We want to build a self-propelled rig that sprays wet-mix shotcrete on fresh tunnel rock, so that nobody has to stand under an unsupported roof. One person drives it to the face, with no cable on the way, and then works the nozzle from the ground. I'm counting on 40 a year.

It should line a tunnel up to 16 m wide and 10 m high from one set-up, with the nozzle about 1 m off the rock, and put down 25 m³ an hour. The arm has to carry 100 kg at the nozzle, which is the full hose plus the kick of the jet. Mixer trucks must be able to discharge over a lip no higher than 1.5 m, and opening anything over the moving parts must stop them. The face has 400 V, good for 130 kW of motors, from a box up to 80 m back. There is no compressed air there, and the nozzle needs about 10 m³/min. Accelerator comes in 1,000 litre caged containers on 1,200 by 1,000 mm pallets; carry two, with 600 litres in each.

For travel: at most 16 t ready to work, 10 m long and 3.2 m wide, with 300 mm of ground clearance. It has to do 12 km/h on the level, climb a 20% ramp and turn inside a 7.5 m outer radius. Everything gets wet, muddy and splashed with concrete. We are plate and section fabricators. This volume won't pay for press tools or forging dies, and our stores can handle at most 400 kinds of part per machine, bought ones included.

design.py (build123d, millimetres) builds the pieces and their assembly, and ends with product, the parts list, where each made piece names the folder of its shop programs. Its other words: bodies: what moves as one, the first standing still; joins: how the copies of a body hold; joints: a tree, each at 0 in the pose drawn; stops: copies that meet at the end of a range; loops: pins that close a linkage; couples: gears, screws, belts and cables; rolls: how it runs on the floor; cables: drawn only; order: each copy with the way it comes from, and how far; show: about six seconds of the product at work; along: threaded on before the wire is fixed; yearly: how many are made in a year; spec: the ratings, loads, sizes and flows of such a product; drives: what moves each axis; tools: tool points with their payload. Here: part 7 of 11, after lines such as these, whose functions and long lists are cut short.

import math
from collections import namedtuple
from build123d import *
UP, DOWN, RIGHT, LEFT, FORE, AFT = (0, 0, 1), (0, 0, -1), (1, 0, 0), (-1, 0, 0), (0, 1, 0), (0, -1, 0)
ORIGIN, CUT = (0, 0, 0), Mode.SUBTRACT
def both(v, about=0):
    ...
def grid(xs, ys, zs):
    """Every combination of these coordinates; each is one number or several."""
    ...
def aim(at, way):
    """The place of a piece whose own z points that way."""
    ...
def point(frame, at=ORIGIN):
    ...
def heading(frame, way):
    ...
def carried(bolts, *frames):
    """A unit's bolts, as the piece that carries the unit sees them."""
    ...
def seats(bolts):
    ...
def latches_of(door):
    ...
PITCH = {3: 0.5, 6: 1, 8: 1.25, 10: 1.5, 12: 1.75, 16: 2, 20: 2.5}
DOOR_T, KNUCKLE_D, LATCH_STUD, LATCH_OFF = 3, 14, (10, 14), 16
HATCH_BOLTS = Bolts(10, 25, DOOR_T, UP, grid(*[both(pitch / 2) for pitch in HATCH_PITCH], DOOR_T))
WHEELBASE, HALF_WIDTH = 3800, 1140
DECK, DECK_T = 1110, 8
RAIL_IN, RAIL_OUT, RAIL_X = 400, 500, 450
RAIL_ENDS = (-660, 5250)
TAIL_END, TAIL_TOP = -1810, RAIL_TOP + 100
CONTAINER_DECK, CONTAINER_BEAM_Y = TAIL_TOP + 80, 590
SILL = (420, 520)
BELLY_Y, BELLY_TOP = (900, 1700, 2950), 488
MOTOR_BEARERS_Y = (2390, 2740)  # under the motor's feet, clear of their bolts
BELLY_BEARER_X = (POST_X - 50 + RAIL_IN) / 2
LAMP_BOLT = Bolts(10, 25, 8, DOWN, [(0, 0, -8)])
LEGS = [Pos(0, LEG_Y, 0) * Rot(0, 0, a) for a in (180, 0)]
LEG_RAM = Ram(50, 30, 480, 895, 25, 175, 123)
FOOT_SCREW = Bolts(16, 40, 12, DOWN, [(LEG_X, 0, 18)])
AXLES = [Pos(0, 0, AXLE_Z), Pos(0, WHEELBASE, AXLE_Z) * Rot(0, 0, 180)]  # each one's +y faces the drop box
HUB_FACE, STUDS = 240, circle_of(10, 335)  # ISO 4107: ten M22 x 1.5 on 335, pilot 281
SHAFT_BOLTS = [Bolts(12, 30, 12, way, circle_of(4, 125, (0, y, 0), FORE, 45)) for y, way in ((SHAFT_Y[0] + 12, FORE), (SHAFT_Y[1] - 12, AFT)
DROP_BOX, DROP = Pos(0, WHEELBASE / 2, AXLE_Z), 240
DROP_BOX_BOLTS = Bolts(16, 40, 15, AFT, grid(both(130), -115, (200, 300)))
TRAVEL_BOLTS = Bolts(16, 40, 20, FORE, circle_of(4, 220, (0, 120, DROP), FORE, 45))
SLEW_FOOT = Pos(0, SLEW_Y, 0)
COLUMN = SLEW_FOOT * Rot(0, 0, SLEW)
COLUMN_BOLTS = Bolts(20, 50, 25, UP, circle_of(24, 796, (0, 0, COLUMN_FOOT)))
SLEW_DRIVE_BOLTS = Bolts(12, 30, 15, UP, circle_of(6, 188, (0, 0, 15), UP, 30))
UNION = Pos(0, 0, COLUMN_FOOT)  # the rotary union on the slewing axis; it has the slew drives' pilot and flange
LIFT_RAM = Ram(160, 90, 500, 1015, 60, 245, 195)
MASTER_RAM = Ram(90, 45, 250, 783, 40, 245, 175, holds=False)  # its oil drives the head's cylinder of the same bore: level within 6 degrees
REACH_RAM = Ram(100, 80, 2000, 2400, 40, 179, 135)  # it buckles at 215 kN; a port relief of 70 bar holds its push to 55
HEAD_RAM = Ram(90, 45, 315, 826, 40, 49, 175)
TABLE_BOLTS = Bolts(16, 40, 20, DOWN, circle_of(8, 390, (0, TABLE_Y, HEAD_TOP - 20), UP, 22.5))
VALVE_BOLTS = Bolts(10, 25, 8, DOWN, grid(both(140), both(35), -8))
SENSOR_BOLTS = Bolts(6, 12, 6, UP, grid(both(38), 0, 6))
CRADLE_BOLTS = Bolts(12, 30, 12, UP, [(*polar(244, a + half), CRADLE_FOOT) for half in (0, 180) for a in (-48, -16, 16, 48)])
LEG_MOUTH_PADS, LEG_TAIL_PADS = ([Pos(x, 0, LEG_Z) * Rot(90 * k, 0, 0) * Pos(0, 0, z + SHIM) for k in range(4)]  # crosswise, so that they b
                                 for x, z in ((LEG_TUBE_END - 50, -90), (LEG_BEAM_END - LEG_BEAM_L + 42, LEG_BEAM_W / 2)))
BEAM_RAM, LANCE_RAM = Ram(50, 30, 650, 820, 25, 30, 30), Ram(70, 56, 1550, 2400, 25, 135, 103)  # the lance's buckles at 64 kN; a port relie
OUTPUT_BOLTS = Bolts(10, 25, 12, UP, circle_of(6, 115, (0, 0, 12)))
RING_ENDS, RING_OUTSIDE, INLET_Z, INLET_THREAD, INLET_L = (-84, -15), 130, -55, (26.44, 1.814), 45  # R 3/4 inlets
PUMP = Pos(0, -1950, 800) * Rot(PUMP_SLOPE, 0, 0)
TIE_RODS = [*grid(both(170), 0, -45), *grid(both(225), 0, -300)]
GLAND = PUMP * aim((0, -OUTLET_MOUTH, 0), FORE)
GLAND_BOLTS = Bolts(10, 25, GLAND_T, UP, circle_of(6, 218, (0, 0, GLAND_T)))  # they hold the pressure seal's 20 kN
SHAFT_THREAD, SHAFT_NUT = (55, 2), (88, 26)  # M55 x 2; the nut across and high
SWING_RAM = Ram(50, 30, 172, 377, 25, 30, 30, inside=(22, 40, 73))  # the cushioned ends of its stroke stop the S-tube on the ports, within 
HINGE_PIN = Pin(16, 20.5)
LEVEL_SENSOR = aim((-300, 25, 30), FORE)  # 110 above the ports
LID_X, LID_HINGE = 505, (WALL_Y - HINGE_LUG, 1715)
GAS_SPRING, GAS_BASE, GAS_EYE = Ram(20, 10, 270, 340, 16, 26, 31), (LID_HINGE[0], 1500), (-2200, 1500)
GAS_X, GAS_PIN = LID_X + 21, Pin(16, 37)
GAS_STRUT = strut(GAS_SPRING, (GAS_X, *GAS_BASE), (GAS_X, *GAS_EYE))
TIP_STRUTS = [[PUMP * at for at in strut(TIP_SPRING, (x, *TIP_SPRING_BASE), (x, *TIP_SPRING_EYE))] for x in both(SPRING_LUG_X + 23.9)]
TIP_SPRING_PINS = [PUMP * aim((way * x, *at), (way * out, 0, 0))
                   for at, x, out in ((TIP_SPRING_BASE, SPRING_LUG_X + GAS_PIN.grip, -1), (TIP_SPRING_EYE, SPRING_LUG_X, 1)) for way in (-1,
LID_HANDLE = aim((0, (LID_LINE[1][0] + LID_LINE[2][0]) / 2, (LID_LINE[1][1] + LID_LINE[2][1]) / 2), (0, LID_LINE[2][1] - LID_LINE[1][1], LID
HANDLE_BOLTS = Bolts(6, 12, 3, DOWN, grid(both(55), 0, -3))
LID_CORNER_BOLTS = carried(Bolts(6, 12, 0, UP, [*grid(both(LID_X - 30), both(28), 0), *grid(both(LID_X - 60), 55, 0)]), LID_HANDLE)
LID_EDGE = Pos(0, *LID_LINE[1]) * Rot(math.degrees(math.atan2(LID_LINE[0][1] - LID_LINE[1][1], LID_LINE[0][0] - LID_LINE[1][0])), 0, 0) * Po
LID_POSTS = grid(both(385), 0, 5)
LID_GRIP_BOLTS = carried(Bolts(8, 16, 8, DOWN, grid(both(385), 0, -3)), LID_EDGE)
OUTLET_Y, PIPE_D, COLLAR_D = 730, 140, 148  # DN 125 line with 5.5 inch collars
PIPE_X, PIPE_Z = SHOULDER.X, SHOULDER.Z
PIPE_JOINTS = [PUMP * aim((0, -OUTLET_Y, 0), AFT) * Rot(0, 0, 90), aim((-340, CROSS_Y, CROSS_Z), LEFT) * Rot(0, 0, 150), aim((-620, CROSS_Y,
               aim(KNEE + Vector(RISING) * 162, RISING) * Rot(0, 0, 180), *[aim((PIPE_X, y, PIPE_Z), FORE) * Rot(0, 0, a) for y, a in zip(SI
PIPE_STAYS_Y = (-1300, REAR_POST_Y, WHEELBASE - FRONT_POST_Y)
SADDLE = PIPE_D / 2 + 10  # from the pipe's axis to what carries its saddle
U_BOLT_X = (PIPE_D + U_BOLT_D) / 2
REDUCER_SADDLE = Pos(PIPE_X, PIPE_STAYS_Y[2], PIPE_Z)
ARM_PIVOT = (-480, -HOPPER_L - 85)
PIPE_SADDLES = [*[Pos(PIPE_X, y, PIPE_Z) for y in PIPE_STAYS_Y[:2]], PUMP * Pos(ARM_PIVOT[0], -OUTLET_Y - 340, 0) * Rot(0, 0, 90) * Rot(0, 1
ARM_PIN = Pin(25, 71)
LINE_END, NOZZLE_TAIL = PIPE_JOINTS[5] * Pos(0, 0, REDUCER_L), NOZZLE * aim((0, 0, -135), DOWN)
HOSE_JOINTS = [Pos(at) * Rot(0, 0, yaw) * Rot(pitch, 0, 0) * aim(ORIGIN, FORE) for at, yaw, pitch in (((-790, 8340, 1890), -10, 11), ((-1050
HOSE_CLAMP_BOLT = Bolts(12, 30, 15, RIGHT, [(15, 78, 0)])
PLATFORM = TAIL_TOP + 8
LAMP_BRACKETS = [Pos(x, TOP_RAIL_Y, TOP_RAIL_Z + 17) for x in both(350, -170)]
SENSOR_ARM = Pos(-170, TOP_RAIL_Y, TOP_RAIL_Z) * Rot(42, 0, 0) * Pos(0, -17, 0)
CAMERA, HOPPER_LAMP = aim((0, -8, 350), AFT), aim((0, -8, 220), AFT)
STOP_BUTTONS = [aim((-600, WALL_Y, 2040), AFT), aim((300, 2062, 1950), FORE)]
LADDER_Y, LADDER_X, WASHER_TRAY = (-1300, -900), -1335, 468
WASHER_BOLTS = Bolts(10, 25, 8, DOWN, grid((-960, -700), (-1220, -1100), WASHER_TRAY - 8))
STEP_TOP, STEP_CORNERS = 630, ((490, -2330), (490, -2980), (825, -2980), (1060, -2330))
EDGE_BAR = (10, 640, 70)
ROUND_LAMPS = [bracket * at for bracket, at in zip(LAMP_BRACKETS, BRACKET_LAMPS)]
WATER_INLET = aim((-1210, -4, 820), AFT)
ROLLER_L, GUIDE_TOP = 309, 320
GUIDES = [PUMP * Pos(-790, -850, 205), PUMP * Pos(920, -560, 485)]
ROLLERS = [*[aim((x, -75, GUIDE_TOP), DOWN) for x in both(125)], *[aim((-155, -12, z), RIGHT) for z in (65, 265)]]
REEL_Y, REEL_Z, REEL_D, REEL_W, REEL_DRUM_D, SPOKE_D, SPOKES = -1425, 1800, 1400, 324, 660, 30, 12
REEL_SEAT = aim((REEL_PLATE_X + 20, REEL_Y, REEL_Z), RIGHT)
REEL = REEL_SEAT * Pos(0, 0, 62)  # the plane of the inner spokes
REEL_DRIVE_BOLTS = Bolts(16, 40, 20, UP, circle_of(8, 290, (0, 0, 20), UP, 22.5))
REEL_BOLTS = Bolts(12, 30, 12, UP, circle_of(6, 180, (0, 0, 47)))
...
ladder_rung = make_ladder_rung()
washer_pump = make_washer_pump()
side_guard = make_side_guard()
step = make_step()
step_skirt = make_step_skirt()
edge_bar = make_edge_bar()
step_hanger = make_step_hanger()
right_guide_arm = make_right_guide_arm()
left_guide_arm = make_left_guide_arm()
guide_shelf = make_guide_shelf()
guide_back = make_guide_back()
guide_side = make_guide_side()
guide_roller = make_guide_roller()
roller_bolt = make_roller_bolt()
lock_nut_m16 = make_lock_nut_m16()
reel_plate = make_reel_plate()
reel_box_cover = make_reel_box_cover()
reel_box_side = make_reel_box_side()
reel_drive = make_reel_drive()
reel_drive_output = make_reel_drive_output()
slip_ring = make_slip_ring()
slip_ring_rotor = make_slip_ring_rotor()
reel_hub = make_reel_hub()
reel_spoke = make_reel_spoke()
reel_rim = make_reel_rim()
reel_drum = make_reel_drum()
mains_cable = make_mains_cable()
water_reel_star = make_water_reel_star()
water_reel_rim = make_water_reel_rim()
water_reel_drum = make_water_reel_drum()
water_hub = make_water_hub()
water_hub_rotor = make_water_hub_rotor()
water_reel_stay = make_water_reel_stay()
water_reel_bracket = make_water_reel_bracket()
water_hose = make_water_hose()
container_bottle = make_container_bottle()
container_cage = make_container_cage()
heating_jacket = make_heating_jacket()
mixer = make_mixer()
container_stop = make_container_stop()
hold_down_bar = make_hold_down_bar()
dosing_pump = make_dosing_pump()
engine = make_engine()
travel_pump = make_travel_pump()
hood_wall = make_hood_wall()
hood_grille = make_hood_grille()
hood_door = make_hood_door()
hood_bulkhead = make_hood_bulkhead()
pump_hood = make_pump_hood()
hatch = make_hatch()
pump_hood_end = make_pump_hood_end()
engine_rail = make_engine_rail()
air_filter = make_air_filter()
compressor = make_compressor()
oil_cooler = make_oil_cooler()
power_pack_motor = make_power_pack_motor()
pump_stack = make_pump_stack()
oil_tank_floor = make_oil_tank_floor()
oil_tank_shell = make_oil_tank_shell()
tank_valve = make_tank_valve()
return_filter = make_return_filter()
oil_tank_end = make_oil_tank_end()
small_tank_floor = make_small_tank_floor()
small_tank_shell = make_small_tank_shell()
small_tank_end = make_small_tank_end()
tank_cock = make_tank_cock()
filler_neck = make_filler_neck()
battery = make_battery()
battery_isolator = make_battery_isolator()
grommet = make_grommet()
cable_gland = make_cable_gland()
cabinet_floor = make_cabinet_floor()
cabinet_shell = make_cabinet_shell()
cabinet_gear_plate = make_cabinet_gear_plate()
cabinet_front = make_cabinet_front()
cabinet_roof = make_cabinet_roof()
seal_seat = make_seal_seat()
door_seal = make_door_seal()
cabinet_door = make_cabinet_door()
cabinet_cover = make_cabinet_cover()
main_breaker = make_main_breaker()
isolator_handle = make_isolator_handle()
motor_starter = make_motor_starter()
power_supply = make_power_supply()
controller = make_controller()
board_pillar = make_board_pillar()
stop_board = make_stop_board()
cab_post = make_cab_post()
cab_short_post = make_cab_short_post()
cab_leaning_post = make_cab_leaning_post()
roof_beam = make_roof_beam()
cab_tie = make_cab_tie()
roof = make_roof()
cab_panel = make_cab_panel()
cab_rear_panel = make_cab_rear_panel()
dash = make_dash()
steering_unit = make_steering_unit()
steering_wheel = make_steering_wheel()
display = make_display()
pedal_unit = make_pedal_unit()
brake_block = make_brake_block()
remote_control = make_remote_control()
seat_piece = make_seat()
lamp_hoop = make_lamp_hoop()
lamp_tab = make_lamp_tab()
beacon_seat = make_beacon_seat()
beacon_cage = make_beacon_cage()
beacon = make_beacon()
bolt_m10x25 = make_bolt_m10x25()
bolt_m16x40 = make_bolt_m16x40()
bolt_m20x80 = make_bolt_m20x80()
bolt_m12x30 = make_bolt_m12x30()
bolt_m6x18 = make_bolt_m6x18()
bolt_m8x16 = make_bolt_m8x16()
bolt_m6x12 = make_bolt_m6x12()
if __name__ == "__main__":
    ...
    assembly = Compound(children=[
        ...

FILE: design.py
        *[aim((way * (LID_X + HINGE_PIN.grip), *LID_HINGE), (-way, 0, 0)) * hinge_pin for way in (-1, 1)],  # Hinge pin
        *[aim((way * (LID_X + HINGE_PIN.grip), *LID_HINGE), (-way, 0, 0)) * clip_on(HINGE_PIN) * circlip_16 for way in (-1, 1)],  # Circlip 16
        GAS_STRUT[0] * gas_spring_barrel,  # Gas spring barrel-1
        GAS_STRUT[1] * gas_spring_rod,  # Gas spring rod-1
        aim((GAS_X + 13.5, *GAS_BASE), RIGHT) * Rot(0, 0, 90) * eye_lug,  # Eye lug-11
        aim((GAS_X + 23.5, *GAS_BASE), LEFT) * gas_spring_pin,  # Gas spring pin-1
        aim((GAS_X + 23.5, *GAS_BASE), LEFT) * clip_on(GAS_PIN) * circlip_16,  # Circlip 16-9
        aim((LID_X, *GAS_EYE), RIGHT) * gas_spring_pin,  # Gas spring pin-2
        *[at * hopper_spring_barrel for at, _ in TIP_STRUTS],  # Hopper spring barrel
        *[at * hopper_spring_rod for _, at in TIP_STRUTS],  # Hopper spring rod
        *[at * gas_spring_pin for at in TIP_SPRING_PINS],  # Gas spring pin
        *[at * clip_on(GAS_PIN) * circlip_16 for at in TIP_SPRING_PINS],  # Circlip 16
        aim((LID_X, *GAS_EYE), RIGHT) * clip_on(GAS_PIN) * circlip_16,  # Circlip 16-14
        LID_HANDLE * lid_handle,  # Lid handle-1
        *[LID_HANDLE * seat * bolt_m6x12 for seat in seats(HANDLE_BOLTS)],  # Bolt M6x12
        LID_EDGE * lid_bar,  # Lid bar-1
        *[LID_EDGE * Pos(at) * lid_post for at in LID_POSTS],  # Lid post
        *[seat * bolt_m8x16 for seat in seats(LID_GRIP_BOLTS)],  # Bolt M8x16
        PUMP * Pos(0, -OUTLET_Y, 0) * outlet_elbow,  # Outlet elbow-1
        Pos() * knee_bend,  # Knee bend-1
        Pos() * rising_bend,  # Rising bend-1
        PIPE_JOINTS[1] * cross_pipe,  # Cross pipe-1
        PIPE_JOINTS[4] * side_pipe,  # Side pipe-1
        *[PIPE_JOINTS[k + end] * Rot(180 * end, 0, 0) * pipe_collar for k in (1, 4) for end in (0, 1)],  # Pipe collar
        PIPE_JOINTS[5] * reducer,  # Reducer-1
        *[at * line_coupling for at in PIPE_JOINTS],  # Line coupling
        *[at * line_coupling_lever_half for at in PIPE_JOINTS],  # Line coupling lever half
        *[at * hose_end for at in (LINE_END, NOZZLE_TAIL)],  # Hose end
        *[at * Rot(a, 0, 0) * hose_end for at in HOSE_JOINTS for a in (0, 180)],  # Hose end
        *[at * Rot(0, 0, a) * hose_clamp for at in (LINE_END, NOZZLE_TAIL * Rot(0, 0, 90), *HOSE_JOINTS) for a in (0, 180)],  # Hose clamp
        *[at * Rot(0, 0, a) * seat * bolt_m12x30 for at in (LINE_END, NOZZLE_TAIL * Rot(0, 0, 90), *HOSE_JOINTS) for a in (0, 180) for seat in seats(HOSE_CLAMP_BOLT)],  # Bolt M12x30
        *[at * pipe_saddle for at in PIPE_SADDLES],  # Pipe saddle
        REDUCER_SADDLE * pipe_saddle,  # Pipe saddle-4
        REDUCER_SADDLE * Pos(0, -50, 0) * u_bolt,  # U-bolt-1
        *[at * Pos(0, -50, 0) * u_bolt for at in PIPE_SADDLES],  # U-bolt
        *[at * aim((x, -50, -SADDLE), DOWN) * lock_nut_m16 for at in PIPE_SADDLES for x in both(U_BOLT_X)],  # Lock nut M16
        *[REDUCER_SADDLE * aim((x, -50, -SADDLE), DOWN) * lock_nut_m16 for x in both(U_BOLT_X)],  # Lock nut M16
        *[Pos(0, y, PIPE_Z + z) * pipe_stay for y, z in zip(PIPE_STAYS_Y, (-SADDLE,) * 3)],  # Pipe stay
        PUMP * Pos(*ARM_PIVOT, 0) * pipe_arm,  # Pipe arm-1
        *[PUMP * Pos(0, 0, z) * arm_lug for z in (SADDLE - 10, SADDLE + 51)],  # Arm lug
        PUMP * aim((*ARM_PIVOT, SADDLE + 61), DOWN) * arm_pin,  # Arm pin-1
        PUMP * aim((*ARM_PIVOT, SADDLE + 61), DOWN) * clip_on(ARM_PIN) * circlip_25,  # Circlip 25-16
        PUMP * aim((240, -880, PIPE_D / 2 + 30.5), LEFT) * Pos(0, 0, 8 - BELLY_TOP) * belly_hanger,  # Belly hanger-7
        PUMP * elbow_stay_plate,  # Elbow stay plate-1
        Pos() * rear_wall,  # Rear wall-1
        Pos() * top_rail,  # Top rail-1
        Pos() * left_rail,  # Left rail-1
        Pos() * grab_rail,  # Grab rail-1
        Pos(1800, 3900, DECK - PLATFORM) * grab_rail,  # Grab rail-2
        Pos() * reel_guard,  # Reel guard-1
        Pos() * reel_shield,  # Reel shield-1
        *[at * lamp_bracket for at in LAMP_BRACKETS],  # Lamp bracket
        *[at * lamp_hood for at in LAMP_BRACKETS],  # Lamp hood
        SENSOR_ARM * sensor_arm,  # Sensor arm-1
        PUMP * LEVEL_SENSOR * level_sensor,  # Level sensor-1
        SENSOR_ARM * CAMERA * reversing_camera,  # Reversing camera-1
        *[at * work_lamp for at in WORK_LAMPS],  # Work lamp
        *[at * work_lamp_lens for at in WORK_LAMPS],  # Work lamp lens
        *[at * round_lamp for at in ROUND_LAMPS],  # Round lamp
        *[at * seat * bolt_m10x25 for at in (*WORK_LAMPS, *ROUND_LAMPS, SENSOR_ARM * CAMERA, BEACON) for seat in seats(LAMP_BOLT)],  # Bolt M10x25
        *[at * stop_button_body for at in STOP_BUTTONS],  # Stop button body
        *[at * stop_button_nut for at in STOP_BUTTONS],  # Stop button nut
        aim((25 - HALF_WIDTH, RAIL_ENDS[0] + SILL[0], TAIL_TOP - 50), AFT) * Rot(0, 0, 90) * rear_post,  # Rear post-5
        Pos() * platform,  # Platform-1
        *[Pos(at) * tray_hanger for at in grid((25 - HALF_WIDTH, -RAIL_OUT - 35), LADDER_Y, 0)],  # Tray hanger
        *[aim((14 - HALF_WIDTH, y, WASHER_TRAY - 33), RIGHT) * Pos(0, 0, 8 - WASHER_TRAY) * tray_hanger for y in LADDER_Y],  # Tray hanger
        Pos() * washer_tray,  # Washer tray-1
        *[Pos(0, y, 0) * ladder_stringer for y in LADDER_Y],  # Ladder stringer
        Pos(0, LADDER_Y[0], 0) * WATER_INLET * water_inlet,  # Water inlet-1
        *[Pos(0, LADDER_Y[0], 0) * WATER_INLET * seat * bolt_m10x25 for seat in seats(LAMP_BOLT)],  # Bolt M10x25
        *[Pos(LADDER_X + 35, 0, z) * ladder_rung for z in (410, 640, 870)],  # Ladder rung
        Pos() * washer_pump,  # Washer pump-1
        *[seat * bolt_m10x25 for seat in seats(WASHER_BOLTS)],  # Bolt M10x25
        Pos() * side_guard,  # Side guard-1
        Pos() * step,  # Step-1
        Pos() * step_skirt,  # Step skirt-1
        Pos(STEP_CORNERS[0][0], STEP_CORNERS[1][1] + 4 + EDGE_BAR[1] / 2, STEP_TOP - 6 - EDGE_BAR[2]) * edge_bar,  # Edge bar-1
        Pos() * step_hanger,  # Step hanger-1
        Pos(642.5, STEP_CORNERS[1][1] + 4 + EDGE_BAR[1] / 2, STEP_TOP - 6 - EDGE_BAR[2]) * edge_bar,  # Edge bar-2
        aim((642.5, -2500, STEP_TOP - 26), RIGHT) * guide_side,  # Guide side-1
        PUMP * right_guide_arm,  # Right guide arm-1
        PUMP * left_guide_arm,  # Left guide arm-1
        *[at * Pos(0, 0, z) * guide_shelf for at in GUIDES for z in (0, GUIDE_TOP)],  # Guide shelf
        *[at * guide_back for at in GUIDES],  # Guide back
        *[at * Pos(x, 0, 0) * guide_side for at in GUIDES for x in both(160)],  # Guide side
        *[guide * at * guide_roller for guide in GUIDES for at in ROLLERS],  # Guide roller
        *[guide * at * aim((0, 0, -10), DOWN) * roller_bolt for guide in GUIDES for at in ROLLERS],  # Roller bolt
        *[guide * at * Pos(0, 0, GUIDE_TOP) * lock_nut_m16 for guide in GUIDES for at in ROLLERS],  # Lock nut M16
        Pos() * reel_plate,  # Reel plate-1
        Pos() * reel_box_cover,  # Reel box cover-1
        Pos() * reel_box_side,  # Reel box side-1
        REEL_SEAT * reel_drive,  # Reel drive-1
        REEL_SEAT * reel_drive_output,  # Reel drive output-1
        *[REEL_SEAT * seat * bolt_m16x40 for seat in seats(REEL_DRIVE_BOLTS)],  # Bolt M16x40
        REEL_SEAT * slip_ring,  # Slip ring-1
        REEL_SEAT * slip_ring_rotor,  # Slip ring rotor-1
        *[REEL_SEAT * seat * bolt_m8x16 for seat in seats(SLIP_RING_BOLTS)],  # Bolt M8x16
        REEL_HATCH * hatch,  # Hatch-2
        *[REEL_HATCH * seat * bolt_m10x25 for seat in seats(HATCH_BOLTS)],  # Bolt M10x25
        *[REEL_SEAT * Pos(0, 0, z) * reel_hub for z in (0, REEL_W + SPOKE_D + 12)],  # Reel hub
        *[REEL_SEAT * seat * bolt_m12x30 for seat in seats(REEL_BOLTS)],  # Bolt M12x30
        *[at * Pos(0, 0, z) * reel_spoke for z in (0, REEL_W) for at in SPOKE_PLACES],  # Reel spoke
        *[REEL * Pos(0, 0, z) * reel_rim for z in (0, REEL_W)],  # Reel rim
        REEL * Pos(0, 0, SPOKE_D / 2 - SADDLE_DEPTH) * Rot(0, 0, REEL_TURN) * reel_drum,  # Reel drum-1
        REEL * Pos(0, 0, 18.5) * mains_cable,  # Mains cable-1
        *[at * Pos(0, 0, -2) * water_reel_star for at in WATER_HUBS],  # Water reel star
        *[at * Pos(0, 0, -2) * water_reel_rim for at in WATER_HUBS],  # Water reel rim
        WATER * Pos(0, 0, 4 - WATER_W / 2) * water_reel_drum,  # Water reel drum-1
        *[at * water_hub for at in WATER_HUBS],  # Water hub
        *[at * water_hub_rotor for at in WATER_HUBS],  # Water hub rotor
        *[at * seat * bolt_m6x18 for at in WATER_HUBS for seat in seats(WATER_BOLTS)],  # Bolt M6x18
        Pos() * water_reel_stay,  # Water reel stay-1
        Pos() * water_reel_bracket,  # Water reel bracket-1
        *[at * seat * bolt_m8x16 for at in WATER_HUBS for seat in seats(WATER_STAY_BOLTS)],  # Bolt M8x16
        WATER * Pos(0, 0, -134) * water_hose,  # Water hose-1
        *[at * container_bottle for at in CONTAINERS],  # Container bottle
        *[at * container_cage for at in CONTAINERS],  # Container cage
        CONTAINERS[0] * heating_jacket,  # Heating jacket-1
        CONTAINERS[0] * Pos(0, 0, BOTTLE_TOP + 30) * mixer,  # Mixer-1
        *[Pos(at) * container_stop for at in grid(both(HALF_WIDTH - 25), both(CONTAINER_BEAM_Y), CONTAINER_DECK)],  # Container stop
        *[at * Rot(0, 0, a) * Pos(PALLET[1] / 2 + PALLET_PLAY, 0, 0) * edge_bar for at in CONTAINERS for a in (-90, 90)],  # Edge bar
        *[Rot(0, 0, a) * aim((x + 14, 30 - PALLET[1] / 2, CONTAINER_DECK + 30), RIGHT) * apron_tab for a in (0, 180) for x in both(74)],  # Apron tab
        *[at * Pos(x, 0, 20) * apron_tab for x, _, _ in HOLD_DOWN_BOLTS.at for at in HOLD_DOWNS],  # Apron tab
        *[at * hold_down_bar for at in HOLD_DOWNS],  # Hold-down bar
        *[seat * bolt_m10x25 for seat in seats(carried(HOLD_DOWN_BOLTS, *HOLD_DOWNS))],  # Bolt M10x25
        DOSING * dosing_pump,  # Dosing pump-1
        *[seat * bolt_m10x25 for seat in seats(DOSING_BOLTS)],  # Bolt M10x25
        Pos() * engine,  # Engine-1
        *[seat * bolt_m16x40 for seat in seats(ENGINE_BOLTS)],  # Bolt M16x40
        Pos() * travel_pump,  # Travel pump-1

        *[seat * bolt_m16x40 for seat in seats(TRAVEL_PUMP_BOLTS)],  # Bolt M16x40
        HOOD * hood_wall,  # Hood wall-1
        HOOD * Rot(0, 0, 180) * hood_wall,  # Hood wall-2
        Pos(HOOD_X[0] - 3, ENGINE_Y, DECK) * hood_grille,  # Hood grille-1
        HOOD_DOOR.at * hood_door,  # Hood door-1
        HOOD * Rot(0, 0, 180) * HOOD.inverse() * HOOD_DOOR.at * hood_door,  # Hood door-2
        *[at * Pos(0, 0, 5) * apron_tab for at in latches_of(HOOD_DOOR)],  # Apron tab
        Pos(HOOD_X[1], ENGINE_Y, DECK) * hood_bulkhead,  # Hood bulkhead-1
        Pos() * pump_hood,  # Pump hood-1
        HOOD_HATCH * hatch,  # Hatch-3
        MASTER_HANDLE * isolator_handle,  # Isolator handle-1
        *[MASTER_HANDLE * seat * bolt_m6x12 for seat in seats(SENSOR_BOLTS)],  # Bolt M6x12
        *[HOOD_HATCH * seat * bolt_m10x25 for seat in seats(HATCH_BOLTS)],  # Bolt M10x25
        *[Pos(0, y, 0) * pump_hood_end for y in (ENGINE_Y - 420, ENGINE_Y + 423)],  # Pump hood end
        *[seat * bolt_m8x16 for seat in seats(HOOD_BOLTS)],  # Bolt M8x16
        *[seat * bolt_m8x16 for seat in seats(PUMP_HOOD_BOLTS)],  # Bolt M8x16
        Pos() * engine_rail,  # Engine rail-1
        Pos(*point(FILTERS[0])[:2], 0) * cab_short_post,  # Cab short post-1
        FILTERS[0] * beacon_seat,  # Beacon seat-1
        *[at * air_filter for at in FILTERS],  # Air filter
        *[at * seat * bolt_m8x16 for at, bolts in zip(FILTERS, (FILTER_SEAT_BOLTS, FILTER_BOLTS)) for seat in seats(bolts)],  # Bolt M8x16
        Pos() * compressor,  # Compressor-1
        *[seat * bolt_m16x40 for seat in seats(COMPRESSOR_BOLTS)],  # Bolt M16x40
        Pos() * oil_cooler,  # Oil cooler-1
        *[seat * bolt_m10x25 for seat in seats(COOLER_BOLTS)],  # Bolt M10x25
        PACK * power_pack_motor,  # Power pack motor-1
        PACK * pump_stack,  # Pump stack-1
        *[PACK * at * bolt_m16x40 for at in seats(PUMP_STACK_BOLTS)],  # Bolt M16x40
        *[seat * bolt_m20x80 for seat in seats(PACK_BOLTS)],  # Bolt M20x80
        *[Pos(x, y, BELLY_TOP + MOTOR_FOOT) * lock_nut_m20 for x, y, _ in PACK_BOLTS.at],  # Lock nut M20
        OIL_TANK_AT * oil_tank_floor,  # Oil tank floor-1
        OIL_TANK_AT * oil_tank_shell,  # Oil tank shell-1
        OIL_TANK_AT * Pos(0, 40, 0) * small_tank_end,  # Small tank end-1
        *[at * tank_valve for at in TANK_VALVES],  # Tank valve
        RETURN_FILTER * return_filter,  # Return filter-1
        *[RETURN_FILTER * seat * bolt_m8x16 for seat in seats(RETURN_FILTER_BOLTS)],  # Bolt M8x16
        OIL_TANK_ENDS[0] * oil_tank_end,  # Oil tank end-1
        OIL_TANK_ENDS[1] * oil_tank_end,  # Oil tank end-2
        *[seat * bolt_m8x16 for seat in seats(OIL_TANK_BOLTS)],  # Bolt M8x16
        *[at * small_tank_floor for at in SMALL_TANKS],  # Small tank floor
        *[at * small_tank_shell for at in SMALL_TANKS],  # Small tank shell
        *[at * small_tank_end for at in SMALL_TANK_ENDS],  # Small tank end
        *[at * tank_cock for at in TANK_COCKS],  # Tank cock
        *[at * seat * bolt_m8x16 for at in SMALL_TANKS for seat in seats(SMALL_TANK_BOLTS)],  # Bolt M8x16
        *[at * filler_neck for at in FILLERS],  # Filler neck
        *[at * battery for at in BATTERIES],  # Battery
        *[at * seat * bolt_m8x16 for at in BATTERIES for seat in seats(BATTERY_BOLTS)],  # Bolt M8x16
        BATTERIES[0] * Pos(0, -130, 235) * battery_isolator,  # Battery isolator-1
        *[Pos(at) * grommet for at in DECK_WAYS],  # Grommet
        CABINETS[0] * cable_gland,  # Cable gland-1
        CABINETS[1] * cable_gland,  # Cable gland-2
        CABINETS[2] * cable_gland,  # Cable gland-3
        CABINETS[3] * cable_gland,  # Cable gland-4
        *[at * cabinet_floor for at in CABINETS],  # Cabinet floor
        *[at * cabinet_shell for at in CABINETS],  # Cabinet shell
        *[at * cabinet_gear_plate for at in CABINETS],  # Cabinet gear plate
        *[at * cabinet_front for at in CABINETS[:2]],  # Cabinet front
        *[at * cabinet_front for at in CABINETS[2:]],  # Cabinet front
        *[at * cabinet_roof for at in CABINETS],  # Cabinet roof
        *[at * seal_seat for at in CABINETS],  # Seal seat
        *[at * door_seal for at in CABINETS],  # Door seal
        *[door.at * cabinet_door for door in CABINET_DOORS],  # Cabinet door
        *[at * cabinet_cover for at in CABINETS[2:]],  # Cabinet cover
        *[at * seat * bolt_m8x16 for at in CABINETS for seat in seats(CABINET_BOLTS)],  # Bolt M8x16
        CABINETS[0] * SHELVES[0] * main_breaker,  # Main breaker-1
        *[door.at * DOOR_HANDLE * isolator_handle for door in CABINET_DOORS],  # Isolator handle
        *[at * seat * bolt_m10x25 for at, first in zip(CABINETS, (2, 2, 0, 0)) for seat in seats(DOOR_BOLTS)[first:]],  # Bolt M10x25
        *[door.at * DOOR_HANDLE * seat * bolt_m6x12 for door in CABINET_DOORS for seat in seats(SENSOR_BOLTS)],  # Bolt M6x12
        *[at * SHELVES[1] * motor_starter for at in CABINETS[:2]],  # Motor starter
        CABINETS[1] * SHELVES[0] * power_supply,  # Power supply-1
        *[at * SHELVES[0] * controller for at in CABINETS[2:]],  # Controller
        *[at * SHELVES[0] * seat * bolt_m6x12 for at in CABINETS for seat in seats(GEAR_BOLTS)],  # Bolt M6x12
        *[at * SHELVES[1] * seat * bolt_m6x12 for at in CABINETS[:2] for seat in seats(GEAR_BOLTS)],  # Bolt M6x12
        *[BOARD_AT * Pos(x, y, -10) * board_pillar for x, y, _ in BOARD_HOLES],  # Board pillar
        BOARD_AT * stop_board,  # Stop board-1
        *[BOARD_AT * Pos(x, y, BOARD[2]) * board_pillar for x, y, _ in BOARD_HOLES],  # Board pillar
        *[Pos(CAB_RIGHT, y, 0) * cab_post for y in CAB_Y],  # Cab post
        *[Pos(CAB_LEFT, y, 0) * cab_short_post for y in CAB_Y],  # Cab short post
        *[Pos(CAB_LEFT, y, CAB_KNEE) * Rot(0, CAB_LEAN, 0) * cab_leaning_post for y in CAB_Y],  # Cab leaning post
        *[Pos(0, y, 0) * roof_beam for y in CAB_Y],  # Roof beam
        *[Pos(x, 0, z) * cab_tie for x, z in ((CAB_RIGHT, EAVES), (ROOF_LEFT, EAVES), (CAB_RIGHT, 2130), (CAB_LEFT, 2130))],  # Cab tie
        Pos(CAB_RIGHT, 0, CAB_WAIST) * cab_tie,  # Cab tie-11
        Pos(CAB_LEFT, 0, CAB_WAIST) * cab_tie,  # Cab tie-12
        Pos() * roof,  # Roof-1
        Pos(CAB_SKINS[0], 0, 0) * cab_panel,  # Cab panel-1
        Pos(CAB_LEFT - 21, 0, 0) * cab_panel,  # Cab panel-2
        Pos() * cab_rear_panel,  # Cab rear panel-1
        CAB_HATCHES[0] * hatch,  # Hatch-4
        *[CAB_HATCHES[1] * seat * bolt_m10x25 for seat in seats(HATCH_BOLTS)],  # Bolt M10x25
        CAB_HATCHES[1] * hatch,  # Hatch-5
        *[at * Pos(0, 0, 5 - skin) * seat * apron_tab for at, skin in ((HOOD_HATCH, 3), *zip(CAB_HATCHES, (0, 0))) for seat in seats(HATCH_BOLTS)],  # Apron tab
        *[CAB_HATCHES[0] * seat * bolt_m10x25 for seat in seats(HATCH_BOLTS)],  # Bolt M10x25
        Pos(CAB_RIGHT + 10, CAB_Y[1] + CAB_POST / 2, 1760) * Rot(0, 90, 180) * hopper_handle,  # Hopper handle-2
        *[Pos(CAB_RIGHT, y, 0) * seat * bolt_m10x25 for y in CAB_Y for seat in seats(SPLICE_BOLTS)],  # Bolt M10x25
        Pos() * dash,  # Dash-1
        DASH * steering_unit,  # Steering unit-1
        DASH * steering_wheel,  # Steering wheel-1
        *[DASH * seat * bolt_m10x25 for seat in seats(ORBITAL_BOLTS)],  # Bolt M10x25
        DASH * display,  # Display-1
        PEDALS[0] * pedal_unit,  # Pedal unit-1
        BRAKE_BLOCK * brake_block,  # Brake block-1
        REMOTE * remote_control,  # Remote control-1
        *[BRAKE_BLOCK * seat * bolt_m10x25 for seat in seats(BRAKE_BLOCK_BOLTS)],  # Bolt M10x25
        *[seat * bolt_m8x16 for seat in seats(carried(PEDAL_BOLTS, *PEDALS))],  # Bolt M8x16
        *[DASH * seat * bolt_m6x12 for seat in seats(DISPLAY_BOLTS)],  # Bolt M6x12
        Pos() * seat_piece,  # Seat-1
        *[seat * bolt_m8x16 for seat in seats(SEAT_BOLTS)],  # Bolt M8x16
        Pos() * lamp_hoop,  # Lamp hoop-1
        *[at * lamp_tab for at in CAB_LAMPS],  # Lamp tab
        BEACON * beacon_seat,  # Beacon seat-2
        *[BEACON * Pos(0, y, 0.35) * beacon_cage for y in both(35)],  # Beacon cage
        BEACON * beacon,  # Beacon-1
        *[Pos(RAIL_X, y, 0) * belly_hanger for y in MOTOR_BEARERS_Y],  # Belly hanger
        *[Pos(BELLY_BEARER_X, y, SILL[0] + 30) * Rot(0, 0, 90) * Rot(0, 90, 0) * Pos(0, -CAB_MID, -CAB_POST / 2) * cab_tie for y in MOTOR_BEARERS_Y],  # Cab tie
        *[Pos(x, TAIL_END + CAB_POST / 2, TAIL_TOP) * Rot(0, 90, 0) * Pos(CAB_POST / 2 - CAB_RIGHT, 0, -EAVES - CAB_POST / 2) * roof_beam for x in both(RAIL_X)],  # Roof beam
        *[GLAND * seat * bolt_m10x25 for seat in seats(GLAND_BOLTS)],  # Bolt M10x25
        *[seat * bolt_m6x12 for seat in seats(LID_CORNER_BOLTS)],  # Bolt M6x12
        COLUMN * UNION * rotary_union,  # Rotary union-1
        SLEW_FOOT * UNION * rotary_union_stem,  # Rotary union stem-1
        *[COLUMN * UNION * seat * bolt_m12x30 for seat in seats(SLEW_DRIVE_BOLTS)],  # Bolt M12x30
    ])


# ---- The product
def made(folder, material, finish, **more):
    return {"folder": folder, "material": material, "finish": finish, **more}


def bought(name, kg, material, finish, **more):
    return {"bought": name, "grams": round(1000 * kg, 1), "material": material, "finish": finish, **more}


def cylinder(ram, half, extras=""):
    """The barrel or the rod of a bought cylinder, weighed as steel tube or bar with its eye."""
    name = f"hydraulic cylinder {ram.bore}/{ram.rod} x {ram.stroke}, {ram.closed} between {ram.pin} mm pins, bushed eyes, {'load-holding valve' if ram.holds else 'plain ports'}{extras}, 210 bar"
    if half == "barrel":
        return bought(name, round(6.2e-6 * ram.bore**2 * (0.35 * ram.stroke + 2 * ram.bore), 1), "steel", BLACK)
    return bought(name, round(6.2e-6 * (ram.rod**2 * ram.closed + ram.bore**3 / 2), 1), "steel", "chrome")


def threads(*patterns):
    deep = lambda bolts, at, depth: tuple(Vector(at) - Vector(bolts.way) * depth)
    return [{"male": False, "d": b.size, "pitch": PITCH[b.size], "from": deep(b, at, b.grip), "to": deep(b, at, b.length + b.size / 2)} for b in patterns for at in b.at]


def stud(d, pitch, length):
    return [{"male": True, "d": d, "pitch": pitch, "from": ORIGIN, "to": (0, 0, -length)}]


def copies(piece, first, last):
    return [f"{piece}-{k}" for k in range(first, last + 1)]


def join(kind, copy, *others):
    return [[copy, other, kind] for other in others]


def put(what, *moves, **more):
    """A step of assembly; moves are pairs of a way and a distance, from the place outward."""
    if len(moves) == 2:
        more.update({"from": moves[0], "travel": moves[1]})
    elif moves:
        more["path"] = [tuple(Vector(way) * far) for way, far in zip(moves[::2], moves[1::2])]
    return {"put": what, **more}


def shimmed(name, cylinder, first, way):
    """A cylinder, with shim rings stuck to its rod's eye by grease."""
    return {"group": name, "steps": [put(cylinder), put([f"Shim ring 25-{first}"], way, 20), put([f"Shim ring 25-{first + 1}"], tuple(-Vector(way)), 20)]}


def leg_tail_pads(leg):
    """The steps that screw four shims and pads on a leg's beam."""
    return [put(what, heading(LEGS[leg] * at, UP), 40) for k, at in enumerate(LEG_TAIL_PADS, 9 + 4 * leg) for what in ([f"Pad shim-{k}"], [f"Slide pad-{k}"], copies("Pad screw", 2 * k - 1, 2 * k))]


def leg_mouth_pads(leg):
    """The steps that slide four shims and pads into the leg tube's mouth and bolt them."""
    steps = []
    for k, at in enumerate(LEG_MOUTH_PADS, 19 + 4 * leg):
        out = (heading(LEGS[leg] * at, DOWN), 80, *((DOWN, 200) if k % 2 == 0 else ()))  # the side ones come up from below
        steps += [*[put([what], heading(LEGS[leg], RIGHT), 110, *out) for what in (f"Pad shim-{k + 16}", f"Slide pad-{k + 16}")], put(copies("Bolt M6x18", 2 * k - 25, 2 * k - 24), *out)]
    return steps


S355 = "structural steel S355"
S235 = "mild steel S235"
BRONZE = "phosphor bronze"
CRMO = "alloy steel 42CrMo4"
WEAR = "wear steel 450 HB"
CAST = "cast steel"
INOX = "stainless steel 304"
ALU = "aluminium 5052-H32"
POM = "acetal (POM)"
RUBBER = "rubber NR"
FR4 = "FR4"
CREAM = "#ddd3bc paint"
BLACK = "#1c1c1e paint"
YELLOW = "#d9a90c paint"
PIECES = {
    "Frame rail": made("frame_rail", S355, CREAM),
    "Cross member": made("cross_member", S355, CREAM),
    "Deck bearer": made("deck_bearer", S355, CREAM),
    "Deck edge": made("deck_edge", S355, CREAM),
    "Tail rail": made("tail_rail", S355, CREAM),
    "Container beam": made("container_beam", S355, CREAM),
    "Rear post": made("rear_post", S355, CREAM),
    "Front post": made("front_post", S355, CREAM),
    "Arch gusset": made("arch_gusset", S355, CREAM),
    "Belly hanger": made("belly_hanger", S355, CREAM),
    "Power pack tray": made("power_pack_tray", S355, CREAM),
    "Service tray": made("service_tray", S355, CREAM),
    "Side apron": made("side_apron", S355, CREAM),
    "Apron tab": made("apron_tab", S355, CREAM),
    "Side step": made("side_step", S235, CREAM),
    "Side door": made("side_door", S235, CREAM),
    "Hinge post": bought("weld-on hinge 14 x 80 with 90 degree stop, pin half", 0.12, "steel", CREAM),
    "Hinge socket": bought("weld-on hinge 14 x 80, socket half", 0.08, "steel", CREAM),
    "Latch stud": bought("lockable quarter-turn lever latch with friction spring, M10 stud", 0.03, "steel", "zinc steel", threads=stud(10, 1.5, LATCH_STUD[1])),
    "Latch lever": bought("lockable quarter-turn lever latch with friction spring, M10 stud", 0.3, "steel", "zinc steel"),
    "Rear deck": made("rear_deck", S355, CREAM),
    "Middle deck": made("middle_deck", S355, CREAM),
    "Front deck": made("front_deck", S355, CREAM),
    "Tail beam": made("tail_beam", S355, CREAM),
    "Slew riser": made("slew_riser", S355, CREAM),
    "Slew base": made("slew_base", S355, CREAM),
    "Nose plate": made("nose_plate", S355, CREAM),
    "Head lamp guard": made("head_lamp_guard", S235, CREAM),
    "Towing lug": made("towing_lug", S355, CREAM),
    "Leg tube": made("leg_tube", S355, CREAM),
    "Leg tube collar": made("leg_tube_collar", S355, CREAM),
    "Leg beam": made("leg_beam", S355, CREAM),
    "Leg plate": made("leg_plate", S355, CREAM),
    "Leg housing": made("leg_housing", S355, CREAM),
    "Leg cap": made("leg_cap", S355, CREAM),
    "Leg slide barrel": cylinder(LEG_RAM, "barrel"),
    "Leg slide rod": cylinder(LEG_RAM, "rod"),
    "Leg base pin": made("leg_base_pin", CRMO, "steel"),
    "Circlip 16": bought("shaft circlip DIN 471 16 x 1, groove 15.2 x 1.1", 0.0007, "spring steel", "blackened steel", flexible=True),
    "Circlip 25": bought("shaft circlip DIN 471 25 x 1.2, groove 23.9 x 1.3", 0.0019, "spring steel", "blackened steel", flexible=True),
    "Shim ring 25": bought("shim rings DIN 988 25 x 35, a pack of 2 mm", 0.007, "steel", "steel"),
    "Circlip 40": bought("shaft circlip DIN 471 40 x 1.75, groove 37.5 x 1.85", 0.006, "spring steel", "blackened steel", flexible=True),
    "Shim ring 40": bought("shim rings DIN 988 40 x 50, a pack of 2 mm", 0.011, "steel", "steel"),
    "Circlip 60": bought("shaft circlip DIN 471 60 x 2, groove 57 x 2.15", 0.013, "spring steel", "blackened steel", flexible=True),
    "Leg rod pin": made("leg_rod_pin", CRMO, "steel"),
    "Jack barrel": bought("hydraulic outrigger cylinder 90/75 x 480, flange mount, with check valve, 210 bar", 32, "steel", CREAM),
    "Jack rod": bought("hydraulic outrigger cylinder 90/75 x 480, flange mount, with check valve, 210 bar", 24, "steel", "chrome",
        threads=threads(FOOT_SCREW)),
    "Foot": made("foot", S355, BLACK),
    "Axle housing": bought("planetary steering axle 24:1 with its hydraulic cylinders for steering and rocking lock, wet disc brakes and spring-applied parking brake, 12 t",
        190, "cast iron", BLACK),
    "Axle knuckle": bought("planetary steering axle 24:1 with its hydraulic cylinders for steering and rocking lock, wet disc brakes and spring-applied parking brake, 12 t",
        35, "cast iron", BLACK),
    "Axle steering knuckle": bought("planetary steering axle 24:1 with its hydraulic cylinders for steering and rocking lock, wet disc brakes and spring-applied parking brake, 12 t",
        35, "cast iron", BLACK),
    "Axle hub": bought("planetary steering axle 24:1 with its hydraulic cylinders for steering and rocking lock, wet disc brakes and spring-applied parking brake, 12 t",
        45, "cast iron", BLACK,
        threads=[{"male": True, "d": 22, "pitch": 1.5, "from": (x, y, HUB_FACE + 8), "to": (x, y, HUB_FACE + 45)} for x, y, _ in STUDS]),
    "Axle half shafts": bought("planetary steering axle 24:1 with its hydraulic cylinders for steering and rocking lock, wet disc brakes and spring-applied parking brake, 12 t",
        38, "steel", "steel"),
    "Axle pinion": bought("planetary steering axle 24:1 with its hydraulic cylinders for steering and rocking lock, wet disc brakes and spring-applied parking brake, 12 t",
        10, "steel", "steel", threads=threads(SHAFT_BOLTS[0])),
    "Axle track rod": bought("planetary steering axle 24:1 with its hydraulic cylinders for steering and rocking lock, wet disc brakes and spring-applied parking brake, 12 t",
        7, "steel", BLACK),
    "Axle cylinder barrel": bought("planetary steering axle 24:1 with its hydraulic cylinders for steering and rocking lock, wet disc brakes and spring-applied parking brake, 12 t",
        4.3, "steel", BLACK),
    "Axle cylinder rod": bought("planetary steering axle 24:1 with its hydraulic cylinders for steering and rocking lock, wet disc brakes and spring-applied parking brake, 12 t",
        3, "steel", "chrome"),
    "Axle pedestal": made("axle_pedestal", S355, CREAM),
    "Axle seat": made("axle_seat", S355, CREAM),
    "Rocker cross plate": made("rocker_cross_plate", S355, CREAM),
    "Rocker bracket": made("rocker_bracket", S355, CREAM),
    "Rocker boss": made("rocker_boss", S355, CREAM),
    "Rocker bush": made("rocker_bush", BRONZE, "bronze"),
    "Wheel rim": bought("wheel 7.5-20 with mining tyre 10.00-20", 42, "steel", BLACK),
    "Tyre": bought("wheel 7.5-20 with mining tyre 10.00-20", 62, "rubber", "black rubber"),
    "Wheel nut": bought("flanged wheel nut M22 x 1.5, DIN 74361", 0.15, "steel", "zinc steel",
        threads=[{"male": False, "d": 22, "pitch": 1.5, "from": ORIGIN, "to": (0, 0, 27)}]),
    "Drop box plate": made("drop_box_plate", S355, CREAM),
    "Drop box case": bought("drop gearbox 2:1 with two output flanges", 55, "cast iron", BLACK, threads=threads(DROP_BOX_BOLTS, TRAVEL_BOLTS)),
    "Drop box output": bought("drop gearbox 2:1 with two output flanges", 25, "steel", "steel",
        threads=threads(*[carried(SHAFT_BOLTS[1], DROP_BOX.inverse() * axle) for axle in AXLES])),
    "Drop box input": bought("drop gearbox 2:1 with two output flanges", 8, "steel", "steel"),
    "Travel motor": bought("variable hydraulic axial piston motor 45 to 110 cc, 400 bar, 700 N m", 42, "cast iron", BLACK),
    "Travel motor shaft": bought("variable hydraulic axial piston motor 45 to 110 cc, 400 bar, 700 N m", 2.3, "steel", "steel"),
    "Propeller shaft": bought("flanged cardan shaft, 1400 long, 3 kN m", 24, "steel", BLACK),
    "Slewing ring inner": bought("four-point ball slewing ring 840, inner teeth m8 z80, sealed", 42, "steel", "blackened steel"),
    "Slewing ring outer": bought("four-point ball slewing ring 840, inner teeth m8 z80, sealed", 55, "steel", CREAM, threads=threads(COLUMN_BOLTS)),
    "Column base": made("column_base", S355, CREAM),
    "Column cheek": made("column_cheek", S355, CREAM),
    "Column back": made("column_back", S355, CREAM),
    "Column front": made("column_front", S355, CREAM),
    "Column rib": made("column_rib", S355, CREAM),
    "Pin boss": made("pin_boss", S355, CREAM),
    "Slew drive": bought("slew drive: orbital motor 50 cc, multi-turn absolute encoder, spring-applied brake, planetary gearbox 20:1, pinion m8 z14, 2 kN m", 32, "cast iron", CREAM),
    "Slew pinion": bought("slew drive: orbital motor 50 cc, multi-turn absolute encoder, spring-applied brake, planetary gearbox 20:1, pinion m8 z14, 2 kN m", 7, "steel", "steel"),
    "Rotary union": bought("hydraulic rotary union, 10 passages G 3/8, 250 bar, with slip ring 6 x 30 A for 24 V and CAN", 24, "steel", BLACK),
    "Rotary union stem": bought("hydraulic rotary union, 10 passages G 3/8, 250 bar, with slip ring 6 x 30 A for 24 V and CAN", 27, "steel", "steel"),
    "Outer boom": made("outer_boom", S355, CREAM),
    "Boom lug": made("boom_lug", S355, CREAM),
    "Pivot boss": made("pivot_boss", S355, CREAM),
    "Pivot bush": made("pivot_bush", BRONZE, "bronze"),
    "Mouth collar": made("mouth_collar", S355, CREAM),
    "Boom tail plate": made("boom_tail_plate", S355, CREAM),
    "Lamp bar": made("lamp_bar", S355, CREAM),
    "Lamp plate": made("lamp_plate", S355, CREAM),
    "Hose guide": made("hose_guide", S355, CREAM),
    "Eye lug": made("eye_lug", S355, CREAM),
    "Inner boom": made("inner_boom", S355, CREAM),
    "Tip lug": made("tip_lug", S355, CREAM),
    "Anchor boss": made("anchor_boss", S355, CREAM),
    "Slide pad": made("slide_pad", BRONZE, "bronze"),
    "Pad screw": {"bought": "ISO10642 M6x16"},
    "Pad shim": made("pad_shim", INOX, "stainless steel"),
    "Reach barrel": cylinder(REACH_RAM, "barrel"),
    "Reach rod": cylinder(REACH_RAM, "rod"),
    "Head barrel": cylinder(HEAD_RAM, "barrel"),
    "Head rod": cylinder(HEAD_RAM, "rod"),
    "Inner boom pin": made("inner_boom_pin", CRMO, "steel"),
    "Lift barrel": cylinder(LIFT_RAM, "barrel"),
    "Lift rod": cylinder(LIFT_RAM, "rod"),
    "Levelling barrel": cylinder(MASTER_RAM, "barrel"),
    "Levelling rod": cylinder(MASTER_RAM, "rod"),
    "Column pin": made("column_pin", CRMO, "steel"),
    "Levelling pin": made("levelling_pin", CRMO, "steel"),
    "Boom pin": made("boom_pin", CRMO, "steel"),
    "Pin stop": made("pin_stop", S355, CREAM),
    "Boom lamp": bought("xenon work lamp 24 V 35 W, flange mount, IP67", 1.4, "aluminium", "#c9c9c4 paint"),
    "Head cheek": made("head_cheek", S355, CREAM),
    "Head table": made("head_table", S355, CREAM),
    "Head valve plate": made("head_valve_plate", S355, CREAM),
    "Valve bank": bought("proportional valve bank, 6 sections, pressure compensated, 24 V 1.2 A coils, CAN", 26, "cast iron", "#66738a paint",
        threads=threads(VALVE_BOLTS)),
    "Head junction box": bought("CAN input and output module 24 V in a steel box, IP67", 6, "steel", CREAM),
    "Inclination sensor": bought("inclination sensor 24 V, CANopen, IP67", 0.2, "aluminium", "black paint"),
    "Turntable case": bought("worm slewing drive 17 inch, 102:1, self-locking, with orbital motor 125 cc and encoder, 10 kN m", 52, "cast iron", CREAM,
        threads=threads(TABLE_BOLTS)),
    "Turntable ring": bought("worm slewing drive 17 inch, 102:1, self-locking, with orbital motor 125 cc and encoder, 10 kN m", 22, "steel", CREAM,
        threads=threads(CRADLE_BOLTS)),
    "Cradle base": made("cradle_base", S355, CREAM),
    "Cradle skirt": made("cradle_skirt", S355, CREAM),
    "Cradle tube": made("cradle_tube", S355, CREAM),
    "Cradle collar": made("cradle_collar", S355, CREAM),
    "Clevis lug": made("clevis_lug", S355, CREAM),
    "Lamp yoke": made("lamp_yoke", S355, CREAM),
    "Lamp roof": made("lamp_roof", S355, CREAM),
    "Signal lamp": bought("red LED signal lamp 24 V 3 W, IP67", 0.3, "PC", "#ff2a2a plastic", threads=threads(LAMP_BOLT)),
    "Beam": made("beam", S355, CREAM),
    "Beam tail plate": made("beam_tail_plate", S355, CREAM),
    "Lance": made("lance", S355, CREAM),
    "Lance flange": made("lance_flange", S355, CREAM),
    "Beam barrel": cylinder(BEAM_RAM, "barrel"),
    "Beam rod": cylinder(BEAM_RAM, "rod"),
    "Lance barrel": cylinder(LANCE_RAM, "barrel"),
    "Lance rod": cylinder(LANCE_RAM, "rod"),
    "Clevis pin": made("clevis_pin", CRMO, "steel"),
    "Lance pin": made("lance_pin", CRMO, "steel"),
    "Rotary actuator": bought("helical hydraulic rotary actuator 360 degrees, 1.1 kN m at 210 bar, with load-holding valve", 17, "steel", CREAM),
    "Rotary actuator output": bought("helical hydraulic rotary actuator 360 degrees, 1.1 kN m at 210 bar, with load-holding valve", 9, "steel", "steel",
        threads=threads(OUTPUT_BOLTS)),
    "Wrist flange": made("wrist_flange", S355, CREAM),
    "Wrist cheek": made("wrist_cheek", S355, CREAM),
    "Holder plate": made("holder_plate", S355, CREAM),
    "Wobble shelf": made("wobble_shelf", S355, CREAM),
    "Gimbal post": made("gimbal_post", S355, CREAM),
    "Gimbal block": made("gimbal_block", BRONZE, "bronze"),
    "Yoke strap": made("yoke_strap", S355, CREAM),
    "Yoke tail": made("yoke_tail", S355, CREAM),
    "Nozzle collar": made("nozzle_collar", S355, CREAM),
    "Shoulder screw": bought("shoulder screw ISO 7379 12 x 12, M10", 0.03, "steel", "blackened steel",
        threads=[{"male": True, "d": 10, "pitch": 1.5, "from": ORIGIN, "to": (0, 0, -16)}]),
    "Ball stud": bought("stainless ball joint 22 with M12 stud and 30 mm press-in socket", 0.08, "stainless steel", "stainless steel",
        threads=[{"male": True, "d": 12, "pitch": 1.75, "from": (0, 0, -28), "to": (0, 0, -40)}]),
    "Ball socket": bought("stainless ball joint 22 with M12 stud and 30 mm press-in socket", 0.06, "stainless steel", "stainless steel"),
    "Wobble motor": bought("hydraulic orbital motor 32 cc, 40 N m, 16 mm shaft with cross hole", 2.2, "cast iron", BLACK),
    "Wobble motor shaft": bought("hydraulic orbital motor 32 cc, 40 N m, 16 mm shaft with cross hole", 0.16, "steel", "steel"),
    "Wobble crank": made("wobble_crank", BRONZE, "bronze"),
    "Nozzle body": made("nozzle_body", INOX, "stainless steel"),
    "Injection ring": made("injection_ring", INOX, "stainless steel"),
    "Nozzle O-ring": bought("O-ring 94 x 3.5, EPDM", 0.003, "rubber EPDM", "black rubber"),
    "Inlet valve": bought("hose nipple R 3/4 with non-return valve, stainless, 16 bar", 0.2, "stainless steel 316", "stainless steel", threads=stud(*INLET_THREAD, 13)),
    "Nozzle tip": made("nozzle_tip", POM, "#a3241c plastic"),
    "Pump web": made("pump_web", S355, CREAM),
    "Pump hanger": made("pump_hanger", S355, CREAM),
    "Swing yoke": made("swing_yoke", S355, CREAM),
    "Hopper front wall": made("hopper_front_wall", S355, CREAM, threads=[{"male": False, "d": 20, "pitch": PITCH[20], "from": (x, 25, z), "to": (x, 0, z)} for x, _, z in TIE_RODS]),
    "Hopper left side": made("hopper_left_side", S355, CREAM),
    "Hopper right side": made("hopper_right_side", S355, CREAM),
    "Hopper floor": made("hopper_floor", S355, CREAM),
    "Hopper rear wall": made("hopper_rear_wall", S355, CREAM),
    "Hopper flange": made("hopper_flange", S355, CREAM),
    "Agitator pad": made("agitator_pad", S355, CREAM),

    "Barrel seat": made("barrel_seat", S355, CREAM),
    "Clean-out gasket": made("clean_out_gasket", "foam", "black rubber"),
    "Clean-out door": made("clean_out_door", S355, CREAM),
    "Clean-out lever": made("clean_out_lever", S355, CREAM),
    "Clean-out grip": made("clean_out_grip", S235, CREAM),
    "Lock pin": bought("ball lock pin 16 x 22 with button handle, stainless", 0.2, "stainless steel 304", "stainless steel"),
    "Wear plate": made("wear_plate", WEAR, "steel"),
    "S-tube": made("s_tube", CAST, "steel"),
    "S-tube arm": made("s_tube_arm", S355, "steel"),
    "Wear ring seat": made("wear_ring_seat", S355, "steel"),
    "S-tube journal": made("s_tube_journal", S355, "chrome"),
    "Thrust ring": made("thrust_ring", RUBBER, "black rubber"),
    "Wear ring": made("wear_ring", WEAR, "steel"),
    "Valve shaft": made("valve_shaft", CRMO, "steel",
        threads=[{"male": True, "d": SHAFT_THREAD[0], "pitch": SHAFT_THREAD[1], "from": (0, 0, end[0][1]), "to": (0, 0, end[3][1])} for end in map(valve_shaft_end, (0, 1))]),
    "Shaft bearing": made("shaft_bearing", BRONZE, "bronze"),
    "Shaft seal": bought("rotary shaft seal 80 x 95 x 8, NBR", 0.04, "rubber NBR", "black rubber"),
    "Crank plate": made("crank_plate", S355, CREAM),
    "Crank hub": made("crank_hub", S355, CREAM),
    "Shaft nut": bought("slotted adjusting nut M55 x 2, 88 x 26, with four locking screws", 0.7, "steel", "blackened steel",
        threads=[{"male": False, "d": SHAFT_THREAD[0], "pitch": SHAFT_THREAD[1], "from": ORIGIN, "to": (0, 0, SHAFT_NUT[1])}]),
    "Swing barrel": cylinder(SWING_RAM, "barrel", ", cushioned at both ends"),
    "Swing rod": cylinder(SWING_RAM, "rod", ", cushioned at both ends"),
    "Outlet housing": made("outlet_housing", S355, CREAM),
    "Outlet flange": made("outlet_flange", S355, CREAM),
    "Outlet seal": bought("rod seal 160 x 175 x 12, fabric-reinforced NBR, 250 bar", 0.05, "rubber NBR", "black rubber"),
    "Outlet gland": made("outlet_gland", S355, "zinc steel"),
    "Port seal": bought("sealing sleeve 200 x 212 x 29, NBR 90, 100 bar", 0.13, "rubber NBR", "black rubber"),
    "Delivery cylinder": made("delivery_cylinder", S355, "chrome"),
